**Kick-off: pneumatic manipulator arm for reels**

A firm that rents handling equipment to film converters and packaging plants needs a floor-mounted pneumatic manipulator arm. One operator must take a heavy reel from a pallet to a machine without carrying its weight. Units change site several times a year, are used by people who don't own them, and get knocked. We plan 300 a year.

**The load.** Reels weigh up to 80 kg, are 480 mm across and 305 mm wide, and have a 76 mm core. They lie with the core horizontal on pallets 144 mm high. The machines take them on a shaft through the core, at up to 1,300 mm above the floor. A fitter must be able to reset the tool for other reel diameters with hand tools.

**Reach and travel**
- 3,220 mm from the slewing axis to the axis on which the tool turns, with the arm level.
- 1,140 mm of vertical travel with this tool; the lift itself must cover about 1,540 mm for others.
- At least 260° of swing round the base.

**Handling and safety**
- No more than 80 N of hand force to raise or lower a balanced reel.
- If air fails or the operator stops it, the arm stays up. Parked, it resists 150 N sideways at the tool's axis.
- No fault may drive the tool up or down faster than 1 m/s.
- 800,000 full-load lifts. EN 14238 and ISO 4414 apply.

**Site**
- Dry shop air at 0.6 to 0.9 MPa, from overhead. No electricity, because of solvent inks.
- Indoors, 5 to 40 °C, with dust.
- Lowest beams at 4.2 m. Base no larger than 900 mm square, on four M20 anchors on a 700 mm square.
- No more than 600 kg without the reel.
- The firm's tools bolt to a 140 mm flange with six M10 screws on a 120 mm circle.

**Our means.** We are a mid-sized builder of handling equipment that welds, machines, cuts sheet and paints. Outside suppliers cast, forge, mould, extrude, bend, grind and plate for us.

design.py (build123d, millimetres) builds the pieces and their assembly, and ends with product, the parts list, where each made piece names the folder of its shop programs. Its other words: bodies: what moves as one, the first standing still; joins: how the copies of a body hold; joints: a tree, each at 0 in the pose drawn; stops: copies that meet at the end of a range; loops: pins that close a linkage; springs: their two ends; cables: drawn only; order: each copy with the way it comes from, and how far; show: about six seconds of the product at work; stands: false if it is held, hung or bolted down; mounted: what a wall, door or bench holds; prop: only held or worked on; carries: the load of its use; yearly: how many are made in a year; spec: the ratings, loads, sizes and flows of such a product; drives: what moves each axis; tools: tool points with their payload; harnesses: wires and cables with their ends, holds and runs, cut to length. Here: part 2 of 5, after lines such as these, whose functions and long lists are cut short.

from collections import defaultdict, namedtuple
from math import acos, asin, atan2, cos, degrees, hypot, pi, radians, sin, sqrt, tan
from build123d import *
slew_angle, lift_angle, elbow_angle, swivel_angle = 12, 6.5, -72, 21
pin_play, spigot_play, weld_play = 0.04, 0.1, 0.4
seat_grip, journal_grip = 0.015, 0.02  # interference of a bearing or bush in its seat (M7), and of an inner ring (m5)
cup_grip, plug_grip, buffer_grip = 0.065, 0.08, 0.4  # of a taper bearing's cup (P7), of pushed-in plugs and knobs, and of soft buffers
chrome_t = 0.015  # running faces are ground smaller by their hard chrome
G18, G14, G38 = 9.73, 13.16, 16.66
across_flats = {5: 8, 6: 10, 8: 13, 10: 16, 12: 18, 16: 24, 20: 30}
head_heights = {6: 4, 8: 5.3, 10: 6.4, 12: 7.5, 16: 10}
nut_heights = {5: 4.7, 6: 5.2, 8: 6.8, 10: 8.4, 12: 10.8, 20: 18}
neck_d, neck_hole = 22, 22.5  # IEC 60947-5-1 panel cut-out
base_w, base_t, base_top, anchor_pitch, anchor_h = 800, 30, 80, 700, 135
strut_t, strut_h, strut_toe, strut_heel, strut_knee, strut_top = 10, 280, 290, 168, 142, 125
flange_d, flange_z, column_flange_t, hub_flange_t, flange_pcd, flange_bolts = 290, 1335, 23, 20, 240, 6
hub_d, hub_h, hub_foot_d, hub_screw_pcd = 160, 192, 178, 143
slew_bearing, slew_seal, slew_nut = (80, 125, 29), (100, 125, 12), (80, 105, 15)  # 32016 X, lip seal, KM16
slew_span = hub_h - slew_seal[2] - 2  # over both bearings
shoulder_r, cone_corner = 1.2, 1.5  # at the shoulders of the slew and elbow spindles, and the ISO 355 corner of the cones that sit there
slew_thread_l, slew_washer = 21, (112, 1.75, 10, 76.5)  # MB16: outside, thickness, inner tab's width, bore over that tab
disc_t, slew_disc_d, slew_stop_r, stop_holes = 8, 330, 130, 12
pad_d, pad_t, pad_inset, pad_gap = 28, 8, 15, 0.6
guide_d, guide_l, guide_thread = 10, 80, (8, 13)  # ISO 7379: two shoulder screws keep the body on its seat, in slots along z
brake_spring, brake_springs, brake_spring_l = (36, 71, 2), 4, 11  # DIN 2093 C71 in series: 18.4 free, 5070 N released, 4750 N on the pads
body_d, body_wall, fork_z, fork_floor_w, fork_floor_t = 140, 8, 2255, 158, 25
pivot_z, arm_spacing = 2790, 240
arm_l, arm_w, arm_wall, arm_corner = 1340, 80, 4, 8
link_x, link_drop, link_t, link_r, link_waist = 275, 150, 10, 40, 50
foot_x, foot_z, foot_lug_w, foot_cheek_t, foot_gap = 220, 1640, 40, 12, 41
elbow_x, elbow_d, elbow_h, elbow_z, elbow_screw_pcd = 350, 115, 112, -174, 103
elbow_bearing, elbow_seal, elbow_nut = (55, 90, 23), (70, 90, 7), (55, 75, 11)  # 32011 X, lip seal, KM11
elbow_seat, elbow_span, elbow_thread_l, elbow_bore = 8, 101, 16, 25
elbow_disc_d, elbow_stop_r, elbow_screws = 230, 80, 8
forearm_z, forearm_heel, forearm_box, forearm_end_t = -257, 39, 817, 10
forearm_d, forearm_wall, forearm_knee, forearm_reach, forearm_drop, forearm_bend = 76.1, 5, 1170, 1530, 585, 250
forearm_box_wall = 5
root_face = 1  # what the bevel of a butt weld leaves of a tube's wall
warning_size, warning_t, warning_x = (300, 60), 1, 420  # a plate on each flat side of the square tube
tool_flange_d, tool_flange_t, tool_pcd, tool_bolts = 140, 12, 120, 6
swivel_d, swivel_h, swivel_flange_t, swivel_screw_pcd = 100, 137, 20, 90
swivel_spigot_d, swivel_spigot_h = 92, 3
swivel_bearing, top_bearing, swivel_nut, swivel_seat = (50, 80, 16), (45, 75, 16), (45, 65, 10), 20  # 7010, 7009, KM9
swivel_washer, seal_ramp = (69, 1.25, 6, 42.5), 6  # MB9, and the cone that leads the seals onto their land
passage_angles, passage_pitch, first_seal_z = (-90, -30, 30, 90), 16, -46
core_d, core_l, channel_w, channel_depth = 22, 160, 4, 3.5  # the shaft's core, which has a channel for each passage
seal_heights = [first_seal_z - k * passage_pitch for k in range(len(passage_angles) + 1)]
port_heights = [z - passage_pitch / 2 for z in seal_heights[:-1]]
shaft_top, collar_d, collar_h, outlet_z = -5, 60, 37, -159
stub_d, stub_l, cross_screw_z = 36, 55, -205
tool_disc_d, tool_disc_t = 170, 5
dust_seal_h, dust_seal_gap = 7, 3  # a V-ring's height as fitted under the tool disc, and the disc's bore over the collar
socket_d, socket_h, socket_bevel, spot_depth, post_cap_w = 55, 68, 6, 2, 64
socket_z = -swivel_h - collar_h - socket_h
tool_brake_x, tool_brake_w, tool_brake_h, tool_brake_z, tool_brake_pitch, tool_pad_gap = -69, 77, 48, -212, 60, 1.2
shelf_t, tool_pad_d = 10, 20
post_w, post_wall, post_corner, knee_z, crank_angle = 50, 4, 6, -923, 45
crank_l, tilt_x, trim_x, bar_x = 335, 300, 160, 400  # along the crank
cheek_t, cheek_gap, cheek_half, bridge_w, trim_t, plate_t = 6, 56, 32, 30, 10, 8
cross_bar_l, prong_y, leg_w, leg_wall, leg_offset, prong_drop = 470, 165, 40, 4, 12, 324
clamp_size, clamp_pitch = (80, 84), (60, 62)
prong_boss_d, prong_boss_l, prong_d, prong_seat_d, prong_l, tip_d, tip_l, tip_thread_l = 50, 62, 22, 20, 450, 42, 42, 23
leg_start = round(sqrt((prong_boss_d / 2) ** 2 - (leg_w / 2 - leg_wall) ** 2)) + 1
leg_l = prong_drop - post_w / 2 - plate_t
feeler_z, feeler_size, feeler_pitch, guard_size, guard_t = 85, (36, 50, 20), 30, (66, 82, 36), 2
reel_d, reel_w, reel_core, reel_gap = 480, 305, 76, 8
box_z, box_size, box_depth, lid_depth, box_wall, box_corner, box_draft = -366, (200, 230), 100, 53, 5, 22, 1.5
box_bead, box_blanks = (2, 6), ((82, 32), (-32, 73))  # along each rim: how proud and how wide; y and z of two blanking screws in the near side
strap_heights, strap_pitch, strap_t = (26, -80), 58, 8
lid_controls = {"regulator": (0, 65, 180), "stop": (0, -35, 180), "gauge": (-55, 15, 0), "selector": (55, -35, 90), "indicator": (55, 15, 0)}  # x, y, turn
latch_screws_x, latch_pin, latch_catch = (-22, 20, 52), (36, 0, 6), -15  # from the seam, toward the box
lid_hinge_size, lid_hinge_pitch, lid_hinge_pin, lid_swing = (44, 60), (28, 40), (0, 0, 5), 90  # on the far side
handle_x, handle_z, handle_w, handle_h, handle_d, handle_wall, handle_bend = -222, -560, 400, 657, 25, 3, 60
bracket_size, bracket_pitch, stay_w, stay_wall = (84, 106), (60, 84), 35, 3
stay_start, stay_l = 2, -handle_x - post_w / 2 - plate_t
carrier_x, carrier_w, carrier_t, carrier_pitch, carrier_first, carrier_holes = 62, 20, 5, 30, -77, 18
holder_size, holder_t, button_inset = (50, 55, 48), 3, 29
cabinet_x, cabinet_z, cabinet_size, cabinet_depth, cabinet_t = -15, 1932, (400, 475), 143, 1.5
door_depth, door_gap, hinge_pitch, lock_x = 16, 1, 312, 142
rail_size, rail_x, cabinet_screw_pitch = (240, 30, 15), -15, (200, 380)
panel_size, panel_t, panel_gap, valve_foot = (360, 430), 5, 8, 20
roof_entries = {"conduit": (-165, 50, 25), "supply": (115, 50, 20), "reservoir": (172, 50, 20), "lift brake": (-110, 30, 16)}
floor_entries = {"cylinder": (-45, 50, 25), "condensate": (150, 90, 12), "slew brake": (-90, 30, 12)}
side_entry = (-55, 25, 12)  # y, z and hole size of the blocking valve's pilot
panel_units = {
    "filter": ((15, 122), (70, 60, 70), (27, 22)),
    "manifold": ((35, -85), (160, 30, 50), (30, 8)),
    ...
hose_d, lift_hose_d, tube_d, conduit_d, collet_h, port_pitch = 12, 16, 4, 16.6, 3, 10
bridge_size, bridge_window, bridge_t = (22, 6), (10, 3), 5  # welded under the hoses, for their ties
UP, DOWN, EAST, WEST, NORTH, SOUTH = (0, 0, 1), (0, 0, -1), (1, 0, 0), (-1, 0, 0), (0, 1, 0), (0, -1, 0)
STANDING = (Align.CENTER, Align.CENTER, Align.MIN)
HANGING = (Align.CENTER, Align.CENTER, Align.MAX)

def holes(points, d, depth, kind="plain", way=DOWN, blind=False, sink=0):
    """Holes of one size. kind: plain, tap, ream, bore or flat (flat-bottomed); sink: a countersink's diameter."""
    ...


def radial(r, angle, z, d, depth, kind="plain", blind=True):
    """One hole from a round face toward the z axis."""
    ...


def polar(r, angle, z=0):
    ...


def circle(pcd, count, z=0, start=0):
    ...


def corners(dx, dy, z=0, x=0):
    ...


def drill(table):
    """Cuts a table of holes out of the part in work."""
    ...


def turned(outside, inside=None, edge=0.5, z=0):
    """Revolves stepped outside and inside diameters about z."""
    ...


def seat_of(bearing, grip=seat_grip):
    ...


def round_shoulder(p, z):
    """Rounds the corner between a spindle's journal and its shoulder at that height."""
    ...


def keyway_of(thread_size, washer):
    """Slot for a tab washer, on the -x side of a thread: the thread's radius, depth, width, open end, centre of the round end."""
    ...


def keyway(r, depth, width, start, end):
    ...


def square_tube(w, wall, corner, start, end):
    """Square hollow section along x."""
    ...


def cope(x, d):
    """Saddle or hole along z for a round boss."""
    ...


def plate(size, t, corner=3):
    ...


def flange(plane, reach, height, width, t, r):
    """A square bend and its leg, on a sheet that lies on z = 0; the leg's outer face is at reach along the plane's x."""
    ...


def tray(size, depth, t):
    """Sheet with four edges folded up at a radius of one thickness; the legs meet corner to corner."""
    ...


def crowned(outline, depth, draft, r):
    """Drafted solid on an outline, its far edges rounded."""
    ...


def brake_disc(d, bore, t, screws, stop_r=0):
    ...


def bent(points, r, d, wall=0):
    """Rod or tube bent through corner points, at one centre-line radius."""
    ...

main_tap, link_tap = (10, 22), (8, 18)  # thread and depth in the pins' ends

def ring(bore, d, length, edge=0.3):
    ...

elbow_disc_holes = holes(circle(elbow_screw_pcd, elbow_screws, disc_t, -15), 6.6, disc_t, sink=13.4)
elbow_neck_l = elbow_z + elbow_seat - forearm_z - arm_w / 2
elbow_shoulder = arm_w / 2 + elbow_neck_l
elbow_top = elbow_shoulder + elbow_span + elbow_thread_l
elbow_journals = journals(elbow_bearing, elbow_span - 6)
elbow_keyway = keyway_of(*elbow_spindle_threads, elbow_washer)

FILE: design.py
def make_elbow_spindle():
    """Hollow: the conduit drops through it."""
    d, length = elbow_bearing[0], elbow_top + arm_w / 2 + 4
    with BuildPart() as p:
        turned([(d, arm_w + 4), (elbow_seal[0], elbow_neck_l), *elbow_journals, (d - 3, 5), (d, elbow_thread_l + 1)],
               [(elbow_bore, length)], 1.5, elbow_top - length)
        round_shoulder(p, elbow_shoulder)
        keyway(*elbow_keyway)
    return p.part


def make_elbow_disc():
    return brake_disc(elbow_disc_d, elbow_seal[0] + 6, disc_t, elbow_disc_holes, elbow_stop_r)


# ---------------------------------------------------------------- Forearm

forearm_corners = [(forearm_box + forearm_end_t, 0, 0), (forearm_knee, 0, 0), (forearm_reach, 0, forearm_knee - forearm_reach),
                   (forearm_reach, 0, tool_flange_t - forearm_drop)]
tool_flange_holes = holes(circle(tool_pcd, tool_bolts, tool_flange_t, 30), 10, tool_flange_t, "tap")


def make_forearm_root():
    with BuildPart() as p:
        square_tube(arm_w, forearm_box_wall, arm_corner, -forearm_heel, forearm_box)
        cope(0, elbow_bearing[0])
    return p.part


def make_forearm_end():
    """Bevelled toward the square tube, for a butt weld through its whole wall."""
    with BuildPart() as p:
        plate((arm_w, arm_w), forearm_end_t, arm_corner)
        chamfer(p.edges().group_by(Axis.Z)[0], forearm_box_wall - root_face)
        Hole(4)  # weld vent
    return p.part


def make_forearm_bend():
    """Both ends are bevelled for butt welds."""
    pipe = bent(forearm_corners, forearm_bend, forearm_d, forearm_wall)
    with BuildPart() as p:
        add(pipe)
        chamfer([end.outer_wire().edge() for end in p.faces().filter_by(GeomType.PLANE)], forearm_wall - root_face)
    return p.part


def make_tool_flange():
    with BuildPart() as p:
        turned([(tool_flange_d, tool_flange_t)], [(swivel_spigot_d, swivel_spigot_h + 1), (60, tool_flange_t - swivel_spigot_h - 1)])
        drill(tool_flange_holes)
    return p.part


def make_tie_bridge():
    with BuildPart() as p:
        with BuildSketch() as outline:
            Rectangle(*bridge_size, align=(Align.CENTER, Align.MIN))
            fillet(outline.vertices().group_by(Axis.Y)[-1], 2)
            Rectangle(*bridge_window, align=(Align.CENTER, Align.MIN), mode=Mode.SUBTRACT)
        extrude(amount=bridge_t)
    return p.part


# ---------------------------------------------------------------- Tool swivel with four air passages

swivel_housing_holes = (holes(circle(tool_pcd, tool_bolts, 0, 30), 11, swivel_flange_t)
                        + holes(circle(swivel_screw_pcd, 4, -swivel_h, 45), 5, 13, "tap", UP, blind=True)
                        + [hole for z in port_heights for hole in radial(swivel_d / 2, 180, z, 5, 8, "tap") + radial(swivel_d / 2, 180, z, 3, 25, blind=False)])
stub_z = -swivel_h - collar_h - stub_l
cross_thread_l = 15
core_screw = (6, 20)  # its tip clocks the core
swivel_shaft_holes = (holes([(stub_d / 2, 0, cross_screw_z)], 10.2, stub_d - cross_thread_l, way=WEST, blind=True)
                      + holes([(-stub_d / 2, 0, cross_screw_z)], 10, cross_thread_l, "tap", EAST)
                      + radial(collar_d / 2, 180, outlet_z, core_screw[0], (collar_d - core_d) / 2 + 1, "tap", False))
for angle, z in zip(passage_angles, port_heights):  # the holes that the seals pass are countersunk
    swivel_shaft_holes += (holes([polar(swivel_bearing[0] / 2, angle, z)], 3, (swivel_bearing[0] - core_d) / 2 + 1, way=polar(-1, angle), sink=5)
                           + radial(collar_d / 2, angle, outlet_z, 5, 7, "tap") + radial(collar_d / 2, angle, outlet_z, 3, (collar_d - core_d) / 2 + 1, blind=False))
swivel_shaft_holes += holes([(0, 0, shaft_top)], core_d, core_l + 1, "ream", blind=True, sink=core_d + 1)
swivel_core_holes = radial(core_d / 2, 180, outlet_z, core_screw[0] + 0.1, 2)
channels = [(angle, z + 1, outlet_z) for angle, z in zip(passage_angles, port_heights)]
swivel_undersize = journal_grip + 2 * chrome_t
swivel_journals = [(swivel_bearing[0] - swivel_undersize, swivel_h - swivel_seat - top_bearing[2] - seal_ramp), (top_bearing[0] - swivel_undersize, top_bearing[2] - 5)]
swivel_shaft_threads = [(swivel_nut[0], 1.5, shaft_top, -swivel_seat - 1)]
swivel_keyway = keyway_of(*swivel_shaft_threads, swivel_washer)
tool_disc_holes = holes(circle(swivel_screw_pcd, 4, tool_disc_t, 45), 5.5, tool_disc_t, sink=11.2)
tool_disc_relief = holes([(0, 0, 0)], collar_d + 10, 1, "flat", UP, blind=True)  # clears the bearing's inner ring
post_socket_holes = (radial(socket_d / 2, 0, cross_screw_z - socket_z, 20, spot_depth, "flat")
                     + radial(socket_d / 2, 0, cross_screw_z - socket_z, 10.2, 12, blind=False)
                     + radial(socket_d / 2, 180, cross_screw_z - socket_z, 10.2, 12, blind=False))
tool_brake_screws = [(s * tool_brake_pitch / 2, s * tool_brake_pitch / 2) for s in (-1, 1)]  # CQ2 pattern of a 63 bore compact cylinder
brake_shelf_holes = holes([(tool_brake_x + x, y, shelf_t) for x, y in tool_brake_screws], 8, shelf_t, "tap")


def make_swivel_housing():
    d, (seat, width), top_seat = swivel_bearing[0], seat_of(swivel_bearing), seat_of(top_bearing)[0]
    land, seal_groove, air_groove = d + 0.2, (d + 5.2, 4), (d + 4, 4)
    between, relief = (land, passage_pitch / 2 - 4), (seat - 8, 2)  # the reliefs clear the bearings' inner rings
    inside = [(seat, width), relief, (land, seal_heights[-1] - 4 + swivel_h - width), *[seal_groove, between, air_groove, between] * len(port_heights),
              seal_groove, (land, -first_seal_z - 4 - swivel_seat - width), (top_seat - 8, 2), (top_seat, width + swivel_seat + swivel_spigot_h)]
    with BuildPart() as p:
        turned([(swivel_d, swivel_h - swivel_flange_t), (tool_flange_d, swivel_flange_t), (swivel_spigot_d - spigot_play, swivel_spigot_h)], inside, z=-swivel_h)
        drill(swivel_housing_holes)
    return p.part


def make_swivel_shaft():
    """Thread and keyway are smaller than the seals' bore. The load turns with the shaft, so both inner rings slide on, and the outer ones are tight."""
    land, journal = swivel_journals
    d = swivel_nut[0]
    with BuildPart() as p:
        turned([(stub_d - spigot_play, stub_l), (collar_d, collar_h), land, (land[0], journal[0], seal_ramp), journal, (d - 2.4, 4), (d, swivel_seat + shaft_top + 1)],
               edge=1, z=stub_z)
        keyway(*swivel_keyway)
        drill(swivel_shaft_holes)
    return p.part


def channel_plane(angle):
    """The floor of one of the core's channels, x along the shaft; the two middle ones are cut side by side."""
    out = Vector(polar(1, 90 * round(angle / 90)))
    return Plane(Vector(polar(core_d / 2, angle)) - out * channel_depth, UP, out)


def make_swivel_core():
    with BuildPart() as p:
        turned([(core_d - pin_play, core_l)], edge=1, z=shaft_top - core_l)
        for angle, top, bottom in channels:
            with BuildSketch(channel_plane(angle)):
                SlotCenterPoint(((top + bottom) / 2, 0), (top, 0), channel_w)
            extrude(amount=2 * channel_depth, mode=Mode.SUBTRACT)
        drill(swivel_core_holes)
    return p.part


def make_tool_disc():
    """The dust seal's lip runs on its underside, round the bore."""
    return brake_disc(tool_disc_d, collar_d + dust_seal_gap, tool_disc_t, tool_disc_holes + tool_disc_relief)


def make_post_socket():
    """Its foot is bevelled for the weld."""
    with BuildPart() as p:
        turned([(socket_d - 2 * socket_bevel, socket_d, socket_bevel), (socket_d, socket_h - socket_bevel)], [(stub_d, socket_h)], 1)
        drill(post_socket_holes)
    return p.part


def make_post_cap():
    with BuildPart() as p:
        plate((post_cap_w, post_cap_w), plate_t, 2 * post_corner)
        Hole(5)  # weld vent
    return p.part


def make_brake_shelf():
    with BuildPart() as p:
        with BuildSketch():
            with Locations((tool_brake_x + 4, 0)):
                RectangleRounded(tool_brake_w + 12, tool_brake_w + 4, 3)
            Circle((socket_d + weld_play) / 2, mode=Mode.SUBTRACT)
        extrude(amount=shelf_t)
        drill(brake_shelf_holes)
    return p.part


# ---------------------------------------------------------------- Tool frame and reel fork

post_l = socket_z - plate_t - knee_z
sleeve_d, tilt_bolt_d = 20, 12
anvil_d = 20  # welded through the crank: both trim screws bear on it
crank_holes = holes([(tilt_x, -post_w / 2, 0)], sleeve_d, post_w, way=NORTH) + holes([(trim_x, 0, post_w / 2)], anvil_d, post_w)
tilt_sleeve_holes = holes([(0, 0, cheek_gap - 0.2)], tilt_bolt_d + 0.1, cheek_gap - 0.2, "ream")
trim_bridge_holes = holes([(0, 0, trim_t)], 10, trim_t, "tap")
leg_plate_holes = holes(corners(*clamp_pitch, plate_t), 8, plate_t, "tap")
leg_holes = holes([(feeler_z + s * feeler_pitch / 2, -leg_w / 2, 0) for s in (-1, 1)], 4, leg_wall, "tap", NORTH)
prong_boss_holes = holes([(0, 0, prong_boss_l)], prong_seat_d, prong_boss_l, "ream")
prong_holes = holes([(0, 0, 0.5 - prong_boss_l)], *link_tap, "tap", UP, blind=True)
prong_threads = [(10, 1.5, prong_l + tip_thread_l, prong_l + 3)]
prong_tip_holes = holes([(0, 0, 0)], 10, tip_thread_l + 4, "tap", UP, blind=True)
feeler_screws = [(0, s * feeler_pitch / 2) for s in (-1, 1)]
guard_front = 8


def make_post():
    with BuildPart() as p:
        square_tube(post_w, post_wall, post_corner, -post_l, post_w)
        split(bisect_by=Plane.YZ.rotated((0, -crank_angle / 2, 0)), keep=Keep.BOTTOM)
    return p.part


def make_crank():
    with BuildPart() as p:
        square_tube(post_w, post_wall, post_corner, -post_w, crank_l)
        split(bisect_by=Plane.YZ.rotated((0, crank_angle / 2, 0)), keep=Keep.TOP)
        drill(crank_holes)
    return p.part


def make_tilt_sleeve():
    with BuildPart() as p:
        turned([(sleeve_d - spigot_play, cheek_gap - 0.2)])
        drill(tilt_sleeve_holes)
    return p.part


def make_trim_anvil():
    return round_bar(anvil_d - spigot_play, post_w, -post_w / 2)


def make_cheek():
    notch, half = bar_x - post_w / sqrt(2), post_w / 2 + 2
    side = [(trim_x - bridge_w / 2, cheek_half), (trim_x + bridge_w / 2, cheek_half), (trim_x + 45, half), (notch + half, half)]
    with BuildPart() as p:
        with BuildSketch():
            Polygon(*[(x, -y) for x, y in side], (notch, 0), *side[::-1], align=None)
            with Locations((tilt_x, 0)):
                Circle(tilt_bolt_d / 2 + 0.15, mode=Mode.SUBTRACT)
        extrude(amount=cheek_t)
    return p.part


def make_trim_bridge():
    with BuildPart() as p:
        Box(bridge_w, cheek_gap + 2 * cheek_t, trim_t, align=STANDING)
        drill(trim_bridge_holes)
    return p.part


def make_cross_bar():
    with BuildPart() as p:
        square_tube(post_w, post_wall, post_corner, -cross_bar_l / 2, cross_bar_l / 2)
    return p.part


def make_leg_plate():
    with BuildPart() as p:
        plate(clamp_size, plate_t)
        drill(leg_plate_holes)
    return p.part


def clamp_plate(size, pitch):
    with BuildPart() as p:
        plate(size, plate_t)
        with GridLocations(*pitch, 2, 2):
            Hole(4.5)
    return p.part


def make_leg_clamp():
    return clamp_plate(clamp_size, clamp_pitch)


def make_leg():
    with BuildPart() as p:
        square_tube(leg_w, leg_wall, leg_wall + 2, leg_start, leg_l)
        cope(0, prong_boss_d)
        drill(leg_holes)
    return p.part


def make_prong_boss():
    with BuildPart() as p:
        turned([(prong_boss_d, prong_boss_l)], edge=1)
        drill(prong_boss_holes)
    return p.part


def make_prong():
    with BuildPart() as p:
        turned([(prong_seat_d - pin_play, prong_boss_l - 0.5), (prong_d, prong_l), (7.8, 3), (10, tip_thread_l - 3)], edge=1, z=0.5 - prong_boss_l)
        drill(prong_holes)
    return p.part


def make_prong_tip():
    with BuildPart() as p:
        turned([(tip_d - 10, tip_d, 5), (tip_d, 12), (tip_d, 30, tip_l - 24), (30, 16, 7)])
        drill(prong_tip_holes)
    return p.part


def make_feeler_guard():
    length, height, depth = guard_size
    with BuildPart() as p:
        with Locations((-guard_front, 0)):
            Box(length - 2 * guard_t, height, guard_t, align=(Align.MIN, Align.CENTER, Align.MIN))
        with Locations(*feeler_screws):
            Hole(2.25)
        flange(Plane.XZ, length - guard_front, depth, height, guard_t, guard_t)
    return p.part


# ---------------------------------------------------------------- Valve box and handlebar

logic_at, logic_size, logic_screw = (0, -10), (120, 56, 40), (53, 21)
box_entries = {"swivel": (-62, 1, 20), "right": (-45, -1, 20), "left": (15, -1, 20), "feelers": (55, -1, 20), "brake": (66, 1, 12)}  # x, top or bottom, size
box_entry_z = 46


def rim_holes(latch_side, latch_heights):
    """M4 holes for the latch in one side of a box half, and for the hinge in the other."""
    return [hole for s, spots in ((latch_side, [(0, z) for z in latch_heights]), (-latch_side, [(j * lid_hinge_pitch[1] / 2, lid_hinge_pitch[0] / 2) for j in (-1, 1)]))
            for hole in holes([(s * box_size[0] / 2, y, z) for y, z in spots], 4, box_wall + 2, "tap", (-s, 0, 0))]


box_blank_holes = holes([(z * tan(radians(box_draft)) - box_size[0] / 2, y, z) for y, z in box_blanks], 5, box_wall + 2, "tap",
                        (cos(radians(box_draft)), 0, -sin(radians(box_draft))))
valve_box_holes = (holes([(s * strap_pitch / 2, y, box_depth) for y in strap_heights for s in (-1, 1)], 6.6, box_wall)
                   + holes([(logic_at[0] + s * logic_screw[0], logic_at[1] - s * logic_screw[1], box_depth) for s in (-1, 1)], 5, box_wall, "tap")
                   + [hole for x, s, d in box_entries.values() for hole in holes([(x, s * box_size[1] / 2, box_entry_z)], d, box_wall + 3, way=(0, -s, 0))]
                   + rim_holes(-1, latch_screws_x[1:]) + box_blank_holes)
valve_lid_holes = holes([(x, y, lid_depth) for x, y, _ in lid_controls.values()], neck_hole, box_wall) + rim_holes(1, [-latch_screws_x[0]])


def box_forms(depth, hinged):
    """Outer body and room of half of the valve box, its rim on z = 0. The rim's bead is broken for the hinge."""
    shell, room = [crowned(RectangleRounded(box_size[0] - 2 * t, box_size[1] - 2 * t, box_corner - t), depth - t, box_draft, 15 - t) for t in (0, box_wall)]
    proud, width = box_bead
    with BuildPart() as skin:
        with BuildSketch():
            RectangleRounded(box_size[0] + 2 * proud, box_size[1] + 2 * proud, box_corner + proud)
            with Locations((hinged * box_size[0] / 2, 0)):
                Rectangle(4 * proud, lid_hinge_size[1] + 4, mode=Mode.SUBTRACT)
        extrude(amount=width, taper=2 * box_draft)
        add(shell)
    return skin.part, room


def box_half(depth, hinged, table):
    skin, room = box_forms(depth, hinged)
    with BuildPart() as p:
        add(skin)
        add(room, mode=Mode.SUBTRACT)
        drill(table)
    return p.part


def make_valve_box():
    return box_half(box_depth, 1, valve_box_holes)


def make_valve_lid():
    return box_half(lid_depth, -1, valve_lid_holes)


def make_box_strap():
    with BuildPart() as p:
        plate((strap_pitch + 20, 20), strap_t)
        with GridLocations(strap_pitch, 0, 2, 1):
            Hole(3.3)
    return p.part


handle_plate_holes = holes(corners(*bracket_pitch, plate_t), 8, plate_t, "tap")
handle_corners = [(0, -handle_w / 2, -handle_h), (0, -handle_w / 2, 0), (0, handle_w / 2, 0), (0, handle_w / 2, -handle_h)]
holder_back = carrier_w / 2 + 2
holder_points = [(0, s * carrier_pitch / 2, 0) for s in (-1, 1)]


def make_handle_plate():
    with BuildPart() as p:
        plate(bracket_size, plate_t)
        drill(handle_plate_holes)
    return p.part


def make_handle_clamp():
    return clamp_plate(bracket_size, bracket_pitch)


def make_handle_stay():
    with BuildPart() as p:
        square_tube(stay_w, stay_wall, stay_wall + 2, stay_start, stay_l)
        cope(0, handle_d)
    return p.part


def make_handlebar():
    return bent(handle_corners, handle_bend, handle_d, handle_wall)


def make_button_carrier():
    """A perforated flat beside each grip: the buttons can be moved along it."""
    near, far, tube = carrier_x - carrier_w / 2, carrier_x + carrier_w / 2, handle_d / 2
    with BuildPart() as p:
        with BuildSketch():
            Polygon((tube, -8), (tube, -32), (near, -64), (near, 78 - handle_h), (tube - 4, 18 - handle_h), (-8, 18 - handle_h), (-8, 2 - handle_h),
                    (tube + 8, 2 - handle_h), (far, 70 - handle_h), (far, -56), align=None)
            with Locations(*[(carrier_x, carrier_first - k * carrier_pitch) for k in range(carrier_holes)]):
                Circle(2.75, mode=Mode.SUBTRACT)
        extrude(amount=carrier_t)
    return p.part


def make_button_holder():
    length, height, depth = holder_size
    with BuildPart() as p:
        with Locations((-holder_back, 0)):
            Box(length - 2 * holder_t, height, holder_t, align=(Align.MIN, Align.CENTER, Align.MIN))
        flange(Plane.XZ, length - holder_back, depth, height, holder_t, holder_t)
        drill(holes([(length - holder_back, 0, button_inset)], neck_hole, holder_t, way=WEST) + holes(holder_points, 5.5, holder_t, way=UP))
    return p.part


# ---------------------------------------------------------------- Cabinet

cabinet_screws = corners(*cabinet_screw_pitch, x=rail_x)
door_z = cabinet_depth + door_gap + door_depth
hinge_ys, hinge_screw_ys, hinge_side, hinge_face = (-hinge_pitch / 2, hinge_pitch / 2), (-8, 8), 26, 11
leaf_t, clinch_hole = 4, 5.4
cam_z, cam_t, cam_w = -28, 3, 18  # the lock's cam, from the door's face
keeper_size, keeper_gap = (12, 50, 3), 0.5  # welded inside the side wall, in front of the cam
panel_screws = [(x + s * dx, y + s * dy) for (x, y), _, (dx, dy) in panel_units.values() for s in (-1, 1)]
valve_panel_holes = holes([(x, y, panel_t) for x, y in panel_screws], 5, panel_t, "tap")


def make_cabinet():
    w, h = cabinet_size
    with BuildPart() as p:
        tray(cabinet_size, cabinet_depth, cabinet_t)
        drill(holes(cabinet_screws, 9, cabinet_t, way=UP))
        for x, z, d in roof_entries.values():
            drill(holes([(x, h / 2, z)], d, cabinet_t, way=SOUTH))
        for x, z, d in floor_entries.values():
            drill(holes([(x, -h / 2, z)], d, cabinet_t, way=NORTH))
        drill(holes([(w / 2, *side_entry[:2])], side_entry[2], cabinet_t, way=WEST))
        drill(holes([(-w / 2, y + dy, door_z - hinge_side) for y in hinge_ys for dy in hinge_screw_ys], clinch_hole, cabinet_t, way=EAST))
    return p.part


def make_lock_keeper():
    with BuildPart() as p:
        Box(*keeper_size, align=(Align.MAX, Align.CENTER, Align.MIN))
    return p.part


def make_door():
    """Its face lies on z = 0."""
    with BuildPart() as p:
        tray(cabinet_size, door_depth, cabinet_t)
        drill(holes([(lock_x, 0, 0)], neck_hole, cabinet_t, way=UP))
        drill(holes([(hinge_face - cabinet_size[0] / 2, y + dy, 0) for y in hinge_ys for dy in hinge_screw_ys], clinch_hole, cabinet_t, way=UP))
    return p.part


def make_valve_panel():
    with BuildPart() as p:
        plate(panel_size, panel_t, 8)
        with Locations(*cabinet_screws):
            Hole(4.5)
        drill(valve_panel_holes)
    return p.part


# ---------------------------------------------------------------- Standard parts

def hexagon(flats, height, z=0, mode=Mode.ADD):
    with BuildSketch(Plane.XY.offset(z)) as outline:
        RegularPolygon(flats / 2, 6, major_radius=False)
    extrude(outline.sketch, height, mode=mode)


def hex_bolt(d, length):
    with BuildPart() as p:
        turned([(d - 1.2, d, 0.6), (d, length - 0.6)], edge=0, z=-length)
        hexagon(across_flats[d], head_heights[d])
    return p.part


def cap_screw(d, length):
    head, key = {5: (8.5, 4), 6: (10, 5), 8: (13, 6), 10: (16, 8), 12: (18, 10)}[d]
    with BuildPart() as p:
        turned([(d, length), (head, d)], z=-length)
        hexagon(key, d, d / 2, Mode.SUBTRACT)
    return p.part


def make_shoulder_screw():
    """ISO 7379; the origin lies in the face that the shoulder seats on."""
    with BuildPart() as p:
        turned([guide_thread, (guide_d, guide_l), (16, 7)], z=-guide_thread[1])
        hexagon(5, 7, guide_l + 3, Mode.SUBTRACT)
    return p.part


def sunk_screw(d, length):
    head, key = {5: (11.2, 3), 6: (13.4, 4), 8: (17.9, 5), 10: (22.4, 6)}[d]
    with BuildPart() as p:
        turned([(d, length - (head - d) / 2), (d, head, (head - d) / 2)], z=-length)
        hexagon(key, d, -0.44 * d, Mode.SUBTRACT)
    return p.part


def button_screw(d, length):
    with BuildPart() as p:
        turned([(d, length), (1.9 * d, 0.1 * d), (1.9 * d, 1.6 * d, 0.2 * d), (1.6 * d, 0.8 * d, 0.25 * d)], z=-length)
        hexagon({4: 2.5, 5: 3}[d], d, 0.15 * d, Mode.SUBTRACT)
    return p.part


def set_screw(d, length):
    with BuildPart() as p:
        turned([(d, length)], z=-length)
        hexagon(d / 2, d, -0.4 * d, Mode.SUBTRACT)
    return p.part


def nut(d, height=0, collar=0):
    height = height or nut_heights[d]
    with BuildPart() as p:
        hexagon(across_flats[d], height)
        Cylinder(0.7 * d, height + collar, align=STANDING)
        Hole(d / 2)
    return p.part


def lock_nut(d):
    return nut(d, collar=0.3 * d)


def round_bar(d, length, z=0):
    with BuildPart() as p:
        turned([(d, length)], edge=0.3, z=z)
    return p.part


def o_ring(bore, cord):
    with BuildPart() as p:
        Torus((bore + cord) / 2, cord / 2)
    return p.part


def slotted_nut(d, outside, height):
    with BuildPart() as p:
        turned([(outside - 8, outside, 3), (outside, height - 3)], [(d, height)])
        with PolarLocations(outside / 2, 4):
            Box(6, 7, 3 * height, mode=Mode.SUBTRACT)
    return p.part


def tab_washer(nut_size, outside, t, tab_w, over_tab):
    """DIN 5406: its inner tab lies in the shaft's keyway, and one outer tab is bent into a slot of the nut."""
    d, nut_d, _ = nut_size
    face_r, slot_r = nut_d / 2 - 4, nut_d / 2 - 2.8
    rise = (outside / 2 - face_r) * tan(radians(25))
    with BuildPart() as p:
        with BuildSketch(Plane.XZ):
            Polygon((d / 2 + 0.1, 0), (face_r, 0), (outside / 2, rise), (outside / 2, rise + t), (face_r, t), (d / 2 + 0.1, t), align=None)
        revolve(axis=Axis.Z)
        with PolarLocations(outside / 2, 17, 180):
            Box(outside - nut_d + 6, 0.08 * d, 20, mode=Mode.SUBTRACT)
        with Locations((slot_r, 0, 0)):
            Box(20, 0.22 * d, 20, align=(Align.MIN, Align.CENTER, Align.CENTER), mode=Mode.SUBTRACT)
            with Locations((0, 0, 0.6)):
                Box(t, 6, 7, align=(Align.MIN, Align.CENTER, Align.MIN))
        with Locations((d / 2 - over_tab, 0, 0)):
            Box(d - over_tab + 1, tab_w, t, align=(Align.MAX, Align.CENTER, Align.MIN))
    return p.part


def ball_bearing(bore, d, width):
    """Inner and outer ring."""
    parting = bore + 0.32 * (d - bore)
    return ring(bore, parting, width), ring(parting + 0.1, d, width)


def contact_bearing(bore, d, width):
    """Angular contact: inner ring with its balls, and outer ring, whose back lies on z = 0."""
    small, large = bore + 0.35 * (d - bore), bore + 0.6 * (d - bore)
    with BuildPart() as inner:
        turned([(small, large, width)], [(bore, width)])
    with BuildPart() as outer:
        turned([(d, width)], [(small + 0.1, large + 0.1, width)])
    return inner.part, outer.part


def taper_bearing(bore, d, width):
    """Cone with its rollers, and cup; the cup's back lies on z = 0."""
    small, large, cup_w = bore + 0.55 * (d - bore), bore + 0.8 * (d - bore), 0.76 * width
    mouth = bore + 2 * cone_corner
    with BuildPart() as cone:
        turned([(small, large, cup_w), (large, width - cup_w)], [(mouth, bore, cone_corner), (bore, width - 2 * cone_corner), (bore, mouth, cone_corner)])
    with BuildPart() as cup:
        turned([(d, cup_w)], [(small + 0.1, large + 0.1, cup_w)])
    return cone.part, cup.part


def buffer(shaft_d, d, length):
    return ring(shaft_d - buffer_grip, d, length, 1)


def make_brake_spring():
    return ring(*brake_spring[:2], brake_spring_l, 0)


def lip_seal(bore, d, height, sliding):
    """U-ring with its heel on z = 0, open toward the pressure. sliding: its outer lip (1) or its inner one (-1)."""
    fixed, runs = (bore / 2, d / 2)[::sliding]
    section = [(fixed, 0), (runs - 0.5 * sliding, 0), (runs - 0.5 * sliding, 0.4 * height), (runs + 0.3 * sliding, height), (runs - 0.6 * sliding, height),
               ((fixed + runs) / 2, 0.4 * height), (fixed + 0.8 * sliding, height), (fixed - 0.3 * sliding, height), (fixed, 0.4 * height)]
    with BuildPart() as p:
        with BuildSketch(Plane.XZ):
            Polygon(*section[::sliding], align=None)
        revolve(axis=Axis.Z)
    return p.part


def make_dust_seal():
    """V-ring: it grips the swivel shaft's collar and turns with it, its lip against the tool disc."""
    with BuildPart() as p:
        turned([(collar_d + 10, 4), (collar_d + 8, collar_d + 14, dust_seal_h - 4)],
               [(collar_d - buffer_grip, 5), (collar_d + 6, collar_d + 13, dust_seal_h - 5)])
    return p.part


def make_warning_plate():
    with BuildPart() as p:
        plate(warning_size, warning_t)
    return p.part


def make_clinch_nut():
    with BuildPart() as p:
        turned([(clinch_hole, 0.9), (7.9, 2)], [(4, 2.9)], 0, -0.9)
    return p.part


def make_anchor():
    with BuildPart() as p:
        turned([(70, 4), (20, anchor_h - 4)], edge=1)
        hexagon(30, 14, 4)
    return p.part


def grommet(hole, bore, wall):
    """The wall lies from z = 0 down."""
    with BuildPart() as p:
        turned([(hole + 3, 2), (hole, wall), (hole + 5, 4)], [(bore, wall + 6)], z=-wall - 2)
    return p.part


def make_tie_mount():
    """It lies as a tie bridge does, on y = 0."""
    with BuildPart() as p:
        add(make_tie_bridge())
        with Locations((0, 0.5, bridge_t / 2)):
            Box(25, 1, 25)
    return p.part


def make_bar_plug():
    inside = post_w - 2 * post_wall + plug_grip
    with BuildPart() as p:
        plate((post_w, post_w), 5, post_corner)
        chamfer(p.edges().group_by(Axis.Z)[-1], 2)
        plate((inside, inside), -14, post_corner - post_wall)
        Box(inside - 6, inside - 6, 14, align=HANGING, mode=Mode.SUBTRACT)
    return p.part


def make_handle_plug():
    with BuildPart() as p:
        turned([(handle_d - 2 * handle_wall + plug_grip, 12), (handle_d, 3)], z=-12)
    return p.part


# ---------------------------------------------------------------- Bought air units

elbow_rise, elbow_reach = 26, 48
port_z, check_valve_l = 35.5, 45  # main ports above the valve panel
fitting_l, fitting_rise, socket_depth = 16, 10.5, 14

Port = namedtuple("Port", "mouths out d")


def port(at, out, count=1, row=EAST, tiers=1, d=tube_d):
    """Push-in sockets side by side, in tiers along z."""
    return Port([Vector(at) + (Vector(row) * (i - (count - 1) / 2) + Vector(UP) * (j - (tiers - 1) / 2)) * port_pitch + Vector(out) * collet_h
                 for j in range(tiers) for i in range(count)], out, d)


def side_port(size, out, along, z, count=1, tiers=1, d=tube_d):
    row = NORTH if out[0] else EAST
    return port(Vector(out[0] * size[0] / 2, out[1] * size[1] / 2, z) + Vector(row) * along, out, count, row, tiers, d)


# Sockets of the cabinet's valves as side, place along it, height and size
valve_sockets = {
    "filter": {"in": (EAST, 0, port_z, hose_d)},
    "manifold": {"in": (WEST, 0, port_z, hose_d), "reservoir": (EAST, 0, port_z, hose_d), "relay": (SOUTH, 70, port_z, hose_d),
                 "regulator": (SOUTH, -70, 9, tube_d), "brakes": (NORTH, -55, 22, tube_d), "tool": (NORTH, -72, 9, tube_d)},
    "relay": {"in": (EAST, 0, port_z, hose_d), "pilot": (NORTH, -12, 58, tube_d)},
    "cut-off": {"sense": (WEST, 8, 22, tube_d), "watch": (WEST, 8, 32, tube_d)},
    "regulator": {"in": (EAST, 8, 9, tube_d), "out": (NORTH, 0, 10, tube_d)},
    "shuttle": {"load": (NORTH, 0, 10, tube_d), "no load": (SOUTH, 0, 10, tube_d), "out": (EAST, 4.5, 10, tube_d), "counter": (EAST, -4.5, 10, tube_d)},
    "valves": {"in": (SOUTH, 7, 10, tube_d), "slew": (SOUTH, -18, 15.5, tube_d), "block": (SOUTH, 27, 10, tube_d), "free": (SOUTH, -27, 9, tube_d),
               "rear lift": (NORTH, -25, 15.5, tube_d), "front lift": (NORTH, -15, 15.5, tube_d),
               "pilot": (WEST, -10, 22, tube_d), "elbow": (WEST, -10, 10, tube_d), "watch": (WEST, -19.5, 16, tube_d)},
    "weight": {"in": (NORTH, 6, 10, tube_d), "out": (NORTH, -10, 10, tube_d), "pilot": (SOUTH, 0, 10, tube_d)},
    "counter": {"in": (WEST, 5, 15, tube_d)},
}
valve_ports = {unit: {name: side_port(panel_units[unit][1], out, along, z, d=d) for name, (out, along, z, d) in sockets.items()}
               for unit, sockets in valve_sockets.items()}
filter_drop = 112  # from the filter's body to its drain; the bowl has 50 more to come off
filter_drain = port((0, -panel_units["filter"][1][1] / 2 - filter_drop + collet_h, port_z), SOUTH)
logic_ports = {
    "swivel": side_port(logic_size, SOUTH, -36, 27, 2, 2), "brake": side_port(logic_size, SOUTH, 50, 30),
    "right": side_port(logic_size, NORTH, -40, 27, 3, 2), "left": side_port(logic_size, NORTH, 5, 27, 3, 2), "feelers": side_port(logic_size, NORTH, 36, 27, 2, 2),
    **{name: port((x, y, logic_size[2]), UP, count) for name, x, y, count in (
        ("gauge", 45, -21, 1), ("regulator", 20, -21, 2), ("selector", -3, -21, 2), ("indicator", -20, -21, 1), ("stop", 36, 21, 2))},
}


def make_hose_elbow():
    """G3/8 swivel elbow; the hose leaves along +x."""
    with BuildPart() as p:
        turned([(G38, 10), (16, elbow_rise + 6)], z=-8)
        hexagon(19, 6, 2)
        with Locations(Plane.YZ.shift_origin((0, 0, elbow_rise))):
            Cylinder(6, 20, align=STANDING)
            with Locations((0, 0, 20)):
                Cylinder(9, elbow_reach - 20, align=STANDING)
            Cylinder(4, elbow_reach, align=STANDING, mode=Mode.SUBTRACT)
        drill(holes([(0, 0, -8)], 9, elbow_rise + 12, way=UP))
    return p.part


banjo_rise, banjo_reach, blocker_l, tail_l = 24, 18, 54, 40
banjo_port = holes([(banjo_reach, 0, banjo_rise)], G38, 9, way=WEST)
blocker_pilot = port((-13, 0, blocker_l - 8), WEST)


def banjo(*steps):
    """A body that swivels on a G3/8 stem, with a G3/8 port toward +x."""
    turned([(G38, 10), *steps], z=-8)
    hexagon(24, 6, 2)
    stub((0, 0, banjo_rise), EAST, 22, banjo_reach)
    drill(banjo_port + holes([(banjo_reach, 0, banjo_rise)], 9, banjo_reach + 2, way=WEST) + holes([(0, 0, -8)], 10, banjo_rise + 14, way=UP))


def make_blocking_valve():
    """Drawn open; its spring shuts it, both ways, when the pilot falls."""
    with BuildPart() as p:
        banjo((26, blocker_l - 2))
        stub((0, 0, blocker_l - 8), WEST, 10, 13)
        collets(blocker_pilot)
    return p.part


def make_exhaust_throttle():
    with BuildPart() as p:
        banjo((24, 35), (12, 4), (6, 5))
    return p.part


def make_hose_tail():
    """G3/8 swivel stem, with the ferrule that is crimped on the hose."""
    with BuildPart() as p:
        turned([(G38, 10), (15, 9), (20, tail_l - 11)], [(8, tail_l + 8)], 0, -8)
        hexagon(19, 6, 2)
    return p.part


def air_swivel():
    """Stem, and the housing that turns on it."""
    with BuildPart() as stem:
        turned([(G38, 14), (16, 50)], z=-12)
        hexagon(30, 10)
        drill(holes([(0, 0, 52)], 8, 64))
    with BuildPart() as housing:
        turned([(38, 50), (20, 10)], [(16.1, 42.1), (8, 17.9)], 1, 10.1)
    return stem.part, housing.part


def screw_in(thread, flats, d, length):
    """Silencer, drain, safety or non-return valve, on a pipe thread that points to -z."""
    with BuildPart() as p:
        turned([(thread, 10), (d, length - 2)], z=-8)
        hexagon(flats, 6, 2)
    return p.part


def push_in(elbow):
    """M5 fitting for 4 mm tube, which leaves along +z, or along +x from an elbow."""
    with BuildPart() as p:
        turned([(5, 4.3), (9, fitting_l - 0.3)], z=-4)
        hexagon(9, 3, 0.3)
        if elbow:
            stub((0, 0, fitting_rise), EAST, 8.5, fitting_l)
            drill(holes([(fitting_l, 0, fitting_rise)], tube_d, fitting_l + 2, way=WEST))
        drill(holes([(0, 0, -4)], 2.5, 4 + (fitting_rise if elbow else fitting_l), way=UP))
    return p.part


def collets(*ports):
    for mouths, out, d in ports:
        for mouth in mouths:
            stub(mouth, -Vector(out), d + 4.5, collet_h)
        drill(holes(mouths, d / 2, collet_h + 2, way=-Vector(out)))


def valve_body(size, screw, ports):
    """A valve's block on z = 0, with its sockets and its two screw holes."""
    plate(size[:2], size[2])
    collets(*ports.values())
    with Locations((*screw, size[2]), (-screw[0], -screw[1], size[2])):
        Hole(2.75)
        if size[2] > valve_foot:
            Cylinder(4.75, size[2] - valve_foot, align=HANGING, mode=Mode.SUBTRACT)


def stub(at, way, d, length):
    with Locations(Plane(at, z_dir=way)):
        Cylinder(d / 2, length, align=STANDING)


filter_outlet = holes([(-panel_units["filter"][1][0] / 2, 0, port_z)], G38, 12, way=EAST)
cut_off_outlet = holes([(0, -panel_units["cut-off"][1][1] / 2, port_z)], G38, 12, way=NORTH)
manifold_taps = (holes([(60, panel_units["manifold"][1][1] / 2, port_z - 12)], G14, 10, way=SOUTH)
                 + holes([(58, 0, panel_units["manifold"][1][2])], G18, 10))


def make_filter_regulator():
    _, size, screw = panel_units["filter"]
    with BuildPart() as p:
        valve_body(size, screw, valve_ports["filter"])
        stub((0, size[1] / 2, port_z), NORTH, 50, 35)  # spring cap
        stub((0, size[1] / 2, port_z), NORTH, 40, 70)  # knob
        stub((0, -size[1] / 2, port_z), SOUTH, 54, 95)  # bowl
        stub((0, -size[1] / 2, port_z), SOUTH, 14, filter_drop - collet_h)  # drain
        collets(filter_drain)
        stub((0, 0, size[2]), UP, 50, 26)  # gauge
        drill(filter_outlet)
    return p.part

def make_manifold():
    with BuildPart() as p:
        valve_body(*panel_units["manifold"][1:], valve_ports["manifold"])
        with Locations((-58, 0, panel_units["manifold"][1][2])):  # knob of the shut-off valve, with the eye for a padlock
            Cylinder(14, 10, align=STANDING)
            Box(28, 6, 24, align=STANDING)
            with Locations(Plane.XZ.shift_origin((7, 0, 17))):
                Cylinder(3.5, 6, mode=Mode.SUBTRACT)
        drill(manifold_taps)
    return p.part


def make_relay_valve():
    _, size, screw = panel_units["relay"]
    with BuildPart() as p:
        valve_body(size, screw, valve_ports["relay"])
        stub((0, 0, size[2]), UP, 52, 12)  # pilot dome
        stub((0, -size[1] / 2, port_z), SOUTH, 20, 30)  # exhaust silencer
        drill(holes([(-size[0] / 2, 0, port_z)], 12, 20, way=EAST))  # outlet
    return p.part


def make_cut_off_valve():
    """Flanged to the relay's outlet, over a seal of its own."""
    _, size, screw = panel_units["cut-off"]
    with BuildPart() as p:
        valve_body(size, screw, valve_ports["cut-off"])
        drill(cut_off_outlet + holes([cut_off_outlet[0].at], 10, size[1] / 2, way=NORTH) + holes([(size[0] / 2, 0, port_z)], 12, size[0] / 2 + 6, way=WEST))
    return p.part


def make_no_load_regulator():
    _, size, screw = panel_units["regulator"]
    with BuildPart() as p:
        valve_body(size, screw, valve_ports["regulator"])
        turned([(40, 30, 22), (8, 12), (30, 14)], z=size[2])
    return p.part


def make_shuttle_valve():
    with BuildPart() as p:
        valve_body(*panel_units["shuttle"][1:], valve_ports["shuttle"])
    return p.part


def make_weight_valve():
    _, size, screw = panel_units["weight"]
    with BuildPart() as p:
        valve_body(size, screw, valve_ports["weight"])
        turned([(18, 3), (8, 5)], z=size[2])  # setting screw
    return p.part


def valve_bank(size, screw, ports, count):
    """Logic valves side by side on their base."""
    with BuildPart() as p:
        valve_body(size, screw, ports)
        with Locations((0, 0, size[2])), GridLocations(24, 0, count, 1):
            Box(22, 28, 14, align=STANDING)
    return p.part


def make_cycle_counter():
    _, size, screw = panel_units["counter"]
    with BuildPart() as p:
        valve_body(size, screw, valve_ports["counter"])
        with Locations((0, 0, size[2])):
            Box(32, 9, 2, mode=Mode.SUBTRACT)
    return p.part


neck_l, button_size, regulator_size, gauge_size = 12, (34, 48, 76), (46, 46, 70), (30, 30, 24)
# A hand valve has its supply (port 1) in a recess, its signal (2) beside that, and its exhaust (3) open in its back
branch_l, branch_y, valve_port_z = 18, 5, -46
button_outlet, regulator_port = side_port(button_size, EAST, -port_pitch, valve_port_z), side_port(regulator_size, EAST, 0, valve_port_z, 2)
button_inlet = Vector(button_outlet.mouths[0].X - branch_l, branch_y, valve_port_z)
branch_port = port((branch_l - collet_h, 0, 0), EAST, 2, NORTH)
gauge_port, feeler_port = port((0, 0, -gauge_size[2]), DOWN), side_port(feeler_size, NORTH, -9, 10, tiers=2)
tool_brake_port = side_port((tool_brake_w, tool_brake_w), NORTH, 0, 30)


def panel_unit(size, sockets, bore=14):
    """A body behind z = 0, and its threaded neck through the panel."""
    with BuildPart() as p:
        plate(size[:2], -size[2], 5)
        chamfer(p.edges().group_by(Axis.Z)[0], 2)
        turned([(neck_d, neck_l)], [(18, 3), (bore, neck_l - 3)], 0)
        collets(sockets)
        drill(holes(sockets.mouths, tube_d, socket_depth, way=-Vector(sockets.out)))
    return p.part


def make_hand_valve():
    body = panel_unit(button_size, button_outlet)
    with BuildPart() as p:
        add(body)
        with Locations(button_inlet - Vector(0, port_pitch, 0)):
            Box(*button_size[:2], 22, align=(Align.MIN, Align.MIN, Align.CENTER), mode=Mode.SUBTRACT)
        drill(holes([button_inlet], tube_d, socket_depth, way=WEST) + holes([(0, 0, -button_size[2])], 5, 12, way=UP))
    return p.part


def make_tube_branch():
    """A Y whose stem plugs into a valve's supply socket: the supply comes in by one tube and goes on by the other."""
    with BuildPart() as p:
        with BuildSketch(Plane.YZ):
            SlotCenterToCenter(port_pitch, tube_d + 5)
        extrude(amount=branch_l - collet_h)
        stub((0, 0, 0), WEST, tube_d + plug_grip, socket_depth - 1)
        collets(branch_port)
        drill(holes(branch_port.mouths, tube_d, socket_depth, way=WEST))
    return p.part


def operator(*steps):
    """Button, lever or lens, captive in a panel unit's neck."""
    with BuildPart() as p:
        turned([(17.8, 3), (13.9, neck_l - 2), *steps])
    return p.part


def knob(*steps, stem=14 + plug_grip):
    """Knob or mushroom that is pushed into the neck from the front, or a dial that is screwed in."""
    with BuildPart() as p:
        turned([(stem, neck_l + 1), *steps], edge=1)
    return p.part


def make_lock_barrel():
    with BuildPart() as p:
        turned([(27, 18), (neck_d, 8)], [(14.1, 26)], z=-18)
    return p.part


def make_lock_cam():
    """Its origin lies in the door's face."""
    with BuildPart() as p:
        turned([(20, -cam_z - cabinet_t - 18.1), (14, 26.2), (18, 2)], z=cam_z)
        with BuildSketch(Plane.XY.offset(cam_z)):
            reach = cabinet_size[0] / 2 - lock_x - 4 - cam_w / 2
            SlotCenterPoint((reach / 2, 0), (reach, 0), cam_w)
        extrude(amount=cam_t)
        with Locations(p.faces().sort_by(Axis.Z)[-1]):
            Box(2, 10, 6, mode=Mode.SUBTRACT)
    return p.part


hinge_pin = (-5, 0, 5)
hinge_wall_holes = holes([(0, y, -hinge_side) for y in hinge_screw_ys], 4.5, leaf_t, way=WEST)
hinge_door_holes = holes([(hinge_face, y, 0) for y in hinge_screw_ys], 4.5, leaf_t, way=UP)


def corner_hinge():
    """Wall leaf and door leaf; the origin lies on the door's edge."""
    along = Plane(hinge_pin, z_dir=NORTH)
    with BuildPart() as wall:
        with Locations((-leaf_t / 2, 0, -1)):
            Box(leaf_t, 30, hinge_side + 4, align=HANGING)
        with Locations((-4, 0, 0)):
            Box(4, 12, 6)
        with Locations(along):
            Cylinder(4.5, 12)
            Cylinder(2, 30)
        drill(hinge_wall_holes)
    with BuildPart() as door:
        with Locations((hinge_face / 2, 0, 0)):
            Box(hinge_face + 10, 30, leaf_t, align=STANDING)
        with Locations(along):
            Cylinder(4.5, 30)
            Cylinder(8, 12.2, mode=Mode.SUBTRACT)
            Cylinder(2.05, 30, mode=Mode.SUBTRACT)
        drill(hinge_door_holes)
    return wall.part, door.part


def drafted_foot(start, end, width):
    """A strip up to z = 2 on one side of the box's seam, which lies on x = 0; its underside follows the draft."""
    with BuildSketch(Plane.XZ) as section:
        Polygon(*[(x, -abs(x) * tan(radians(box_draft))) for x in (start, end)], (end, 2), (start, 2), align=None)
    extrude(section.sketch, width / 2, both=True)


def toggle_latch():
    """Base on the box, lever, and keeper on the lid."""
    keeper_x, *base_xs = latch_screws_x
    pin = Plane(latch_pin, z_dir=NORTH)
    with BuildPart() as base:
        drafted_foot(base_xs[0] - 7, base_xs[1] + 7, 18)
        with Locations(*[(latch_pin[0], s * 8, 2) for s in (-1, 1)]):
            Box(22, 2, 8, align=STANDING)
        with Locations(pin):
            Cylinder(1.5, 18)
        drill(holes([(x, 0, 2) for x in base_xs], 4.5, 4))
    with BuildPart() as lever:
        with BuildSketch(Plane.XZ):
            Polygon((latch_catch - 2, 2.6), (latch_catch, 2.6), (latch_catch, 7), (latch_pin[0], 7), (latch_pin[0], 9), (latch_catch - 2, 9), align=None)
        extrude(amount=6.9, both=True)
        with Locations((latch_catch + 4, 0, 0)):
            Box(38, 9, 20, align=(Align.MIN, Align.CENTER, Align.MIN), mode=Mode.SUBTRACT)
        with Locations(pin):
            Cylinder(3.5, 13.8)
            Cylinder(1.55, 14, mode=Mode.SUBTRACT)
    with BuildPart() as keeper:
        drafted_foot(keeper_x - 7, latch_catch + 7, 14)
        with Locations((latch_catch, 0, 2)):
            Box(4, 14, 4.5, align=(Align.MIN, Align.CENTER, Align.MIN))
        drill(holes([(keeper_x, 0, 2)], 4.5, 4))
    return base.part, lever.part, keeper.part


def butt_hinge():
    """Box leaf with the pin, and lid leaf with the nose that stops it square, on the box's wall."""
    (width, length), pin, leaves = lid_hinge_size, Plane(lid_hinge_pin, z_dir=NORTH), []
    for s, knuckles in ((1, (-1, 1)), (-1, (0,))):
        with BuildPart() as leaf:
            drafted_foot(*sorted((s * 4.2, s * width / 2)), length)
            for k in knuckles:
                with Locations((s * 3.2, k * length / 3, 0.5)):
                    Box(2.4, length / 3 - 0.2, 4, align=STANDING)
                with Locations(pin.offset(k * length / 3)):
                    Cylinder(4, length / 3 - 0.2)
            with Locations(lid_hinge_pin):
                if s < 0:
                    Box(lid_hinge_pin[2], length / 3 - 0.2, 9, align=(Align.MIN, Align.CENTER, Align.MIN))
                else:
                    Box(21, length / 3 + 0.2, 20, mode=Mode.SUBTRACT)
            with Locations(pin):
                Cylinder(2 if s > 0 else 2.05, length, mode=Mode.ADD if s > 0 else Mode.SUBTRACT)
            drill(holes([(s * lid_hinge_pitch[0] / 2, j * lid_hinge_pitch[1] / 2, 2) for j in (-1, 1)], 4.5, 4))
        leaves.append(leaf.part)
    return leaves


def compact_cylinder():
    """Body, and piston with rod, which air holds back against its springs."""
    rod_top = -swivel_h - tool_disc_t - tool_pad_gap - pad_t - tool_brake_z
    with BuildPart() as body:
        plate((tool_brake_w, tool_brake_w), tool_brake_h, 6)
        with Locations(*tool_brake_screws):
            Hole(4.5)
        drill(holes([(0, 0, tool_brake_h)], tool_pad_d + 0.1, tool_brake_h - 8))
        collets(tool_brake_port)
    return body.part, round_bar(tool_pad_d, rod_top - 8, 8)


def feeler_valve():
    """Body, and its lever as the reel's face presses it; the prong bosses stop the reel within the lever's overtravel."""
    reach = prong_boss_l - leg_w / 2 - 2 + reel_gap
    with BuildPart() as body:
        plate(feeler_size[:2], feeler_size[2])
        with Locations(*feeler_screws):
            Hole(2.25)
        collets(feeler_port)
    with BuildPart() as lever:
        with BuildSketch(Plane.XY.offset(3)):
            top = feeler_size[1] / 2
            Polygon((8, top), (16, top), (reach, top + 30), (reach, top + 55), (reach - 14, top + 55), (reach - 16, top + 30), align=None)
        extrude(amount=14)
    return body.part, lever.part


def make_reel():
    return ring(reel_core, reel_d, reel_w, 2)


# ---------------------------------------------------------------- Where each copy stands

places, bodies = defaultdict(list), defaultdict(list)
HERE, OVER, ON_EDGE = Location(), Rot(180, 0, 0), Rot(90, 0, 0)


def fit(body, piece, *where):
    """Adds copies of a piece to a body, and gives their names."""
    names = [f"{piece}-{len(places[piece]) + k + 1}" for k in range(len(where))]
    places[piece] += where
    bodies[body] += names
    return names


def place(name):
    piece, _, number = name.rpartition("-")
    return places[piece][int(number) - 1]


def facing(at, z_dir, x_dir=None):
    return Plane(origin=at, x_dir=x_dir, z_dir=z_dir).location


def mouth_of(frame, hole):
    return frame * facing(hole.at, -Vector(hole.way))


def sides(frame, y):
    """Near and far side of a frame, z outward."""
    return [frame * Pos(0, s * y, 0) * Rot(-90 * s, 0, 0) for s in (-1, 1)]


def cheeks(frame, gap, t):
    """Two like plates on edge, a gap apart."""
    return [frame * Pos(0, y, 0) * ON_EDGE for y in (-gap / 2, gap / 2 + t)]


def each(frame, points, turn=HERE):
    return [frame * Pos(*at) * turn for at in points]


def cylinder_line(angle):
    """Length between the lift cylinder's pins, and its lean, at an angle of the arms."""
    x, z, _ = polar(link_x, angle)
    dx, dz = x - foot_x, z + pivot_z - arm_spacing - link_drop - foot_z
    return hypot(dx, dz), degrees(atan2(dx, dz))


cylinder_l, cylinder_lean = cylinder_line(lift_angle)
TURRET = Rot(0, 0, slew_angle)
UPPER_PIVOT, LOWER_PIVOT = TURRET * Pos(0, 0, pivot_z), TURRET * Pos(0, 0, pivot_z - arm_spacing)
UPPER, LOWER = UPPER_PIVOT * Rot(0, -lift_angle, 0), LOWER_PIVOT * Rot(0, -lift_angle, 0)
LINK, LOWER_LINK, HEAD, LOWER_HEAD = [arm * Pos(x, 0, 0) * Rot(0, lift_angle, 0) for x in (link_x, arm_l) for arm in (UPPER, LOWER)]
CYLINDER = TURRET * Pos(foot_x, 0, foot_z) * Rot(0, cylinder_lean, 0)
CROSS = CYLINDER * Pos(0, 0, cylinder_l)
ELBOW = HEAD * Pos(elbow_x, 0, elbow_z)
FOREARM = HEAD * Pos(elbow_x, 0, forearm_z) * Rot(0, 0, elbow_angle)
WRIST = FOREARM * Pos(forearm_reach, 0, -forearm_drop)
TOOL = WRIST * Rot(0, 0, swivel_angle)
CRANK = TOOL * Pos(0, 0, knee_z) * Rot(0, crank_angle, 0)
TILT = CRANK * Pos(tilt_x, 0, 0)
BAR = CRANK * Pos(bar_x, 0, 0) * Rot(0, -crank_angle, 0)
PRONGS = each(BAR, [(leg_offset, s * prong_y, -prong_drop) for s in (-1, 1)])
HANDLE = TOOL * Pos(handle_x, 0, handle_z)
BOX = TOOL * facing((-post_w / 2 - box_depth, 0, box_z), EAST, NORTH)
LID = BOX * Rot(0, 180, 0)
HUB = Pos(0, 0, flange_z)
CABINET = TURRET * Pos(cabinet_x, -body_d / 2 - rail_size[2], cabinet_z) * ON_EDGE
PANEL = CABINET * Pos(0, 0, cabinet_t + panel_gap + panel_t)
DOOR = CABINET * Pos(0, 0, door_z)

# Base
base_z = base_top - base_t
anchors = fit("base", "Anchor", *each(HERE, corners(anchor_pitch, anchor_pitch)))
under_nuts, over_nuts = [fit("base", "Nut M20", *each(HERE, corners(anchor_pitch, anchor_pitch, z))) for z in (base_z - 3 - nut_heights[20], base_top + 3)]
under_washers, over_washers = [fit("base", "Washer M20", *each(HERE, corners(anchor_pitch, anchor_pitch, z))) for z in (base_z - 3, base_top)]
base_plate = fit("base", "Base plate", Pos(0, 0, base_z))
column = fit("base", "Column", Pos(0, 0, base_top))
struts = fit("base", "Strut", *[Rot(0, 0, 45 + 90 * k) * Pos(0, strut_t / 2, base_top) * ON_EDGE for k in range(4)])
column_flange = fit("base", "Column flange", HUB * Pos(0, 0, -column_flange_t))

# Slew joint
hub_flange, slew_hub = fit("base", "Hub flange", HUB), fit("base", "Slew hub", HUB)
hub_washers, hub_bolts = [fit("base", piece, *each(HUB, circle(flange_pcd, flange_bolts, -column_flange_t - z), OVER)) for piece, z in (("Washer M16", 0), ("Bolt M16x55", 3))]
slew_seats = [HUB * Pos(0, 0, slew_bearing[2]) * OVER, HUB * Pos(0, 0, slew_span - slew_bearing[2])]
slew_cups, slew_cones = fit("base", "Slew bearing cup", *slew_seats), fit("turret", "Slew bearing cone", *slew_seats)
slew_lip = fit("base", "Slew seal", HUB * Pos(0, 0, hub_h - slew_seal[2]))
slew_disc = fit("base", "Slew disc", HUB * Pos(0, 0, hub_h))
slew_disc_screws = fit("base", "Sunk screw M8x20", *each(HUB, circle(hub_screw_pcd, 6, hub_h + disc_t)))
slew_spindle, slew_tabs = fit("turret", "Slew spindle", HUB), fit("turret", "Slew tab washer", HUB * OVER)
slew_locknut = fit("turret", "Slew nut", HUB * OVER * Pos(0, 0, slew_washer[1]))
Stop = namedtuple("Stop", "core sleeve bolt nut")
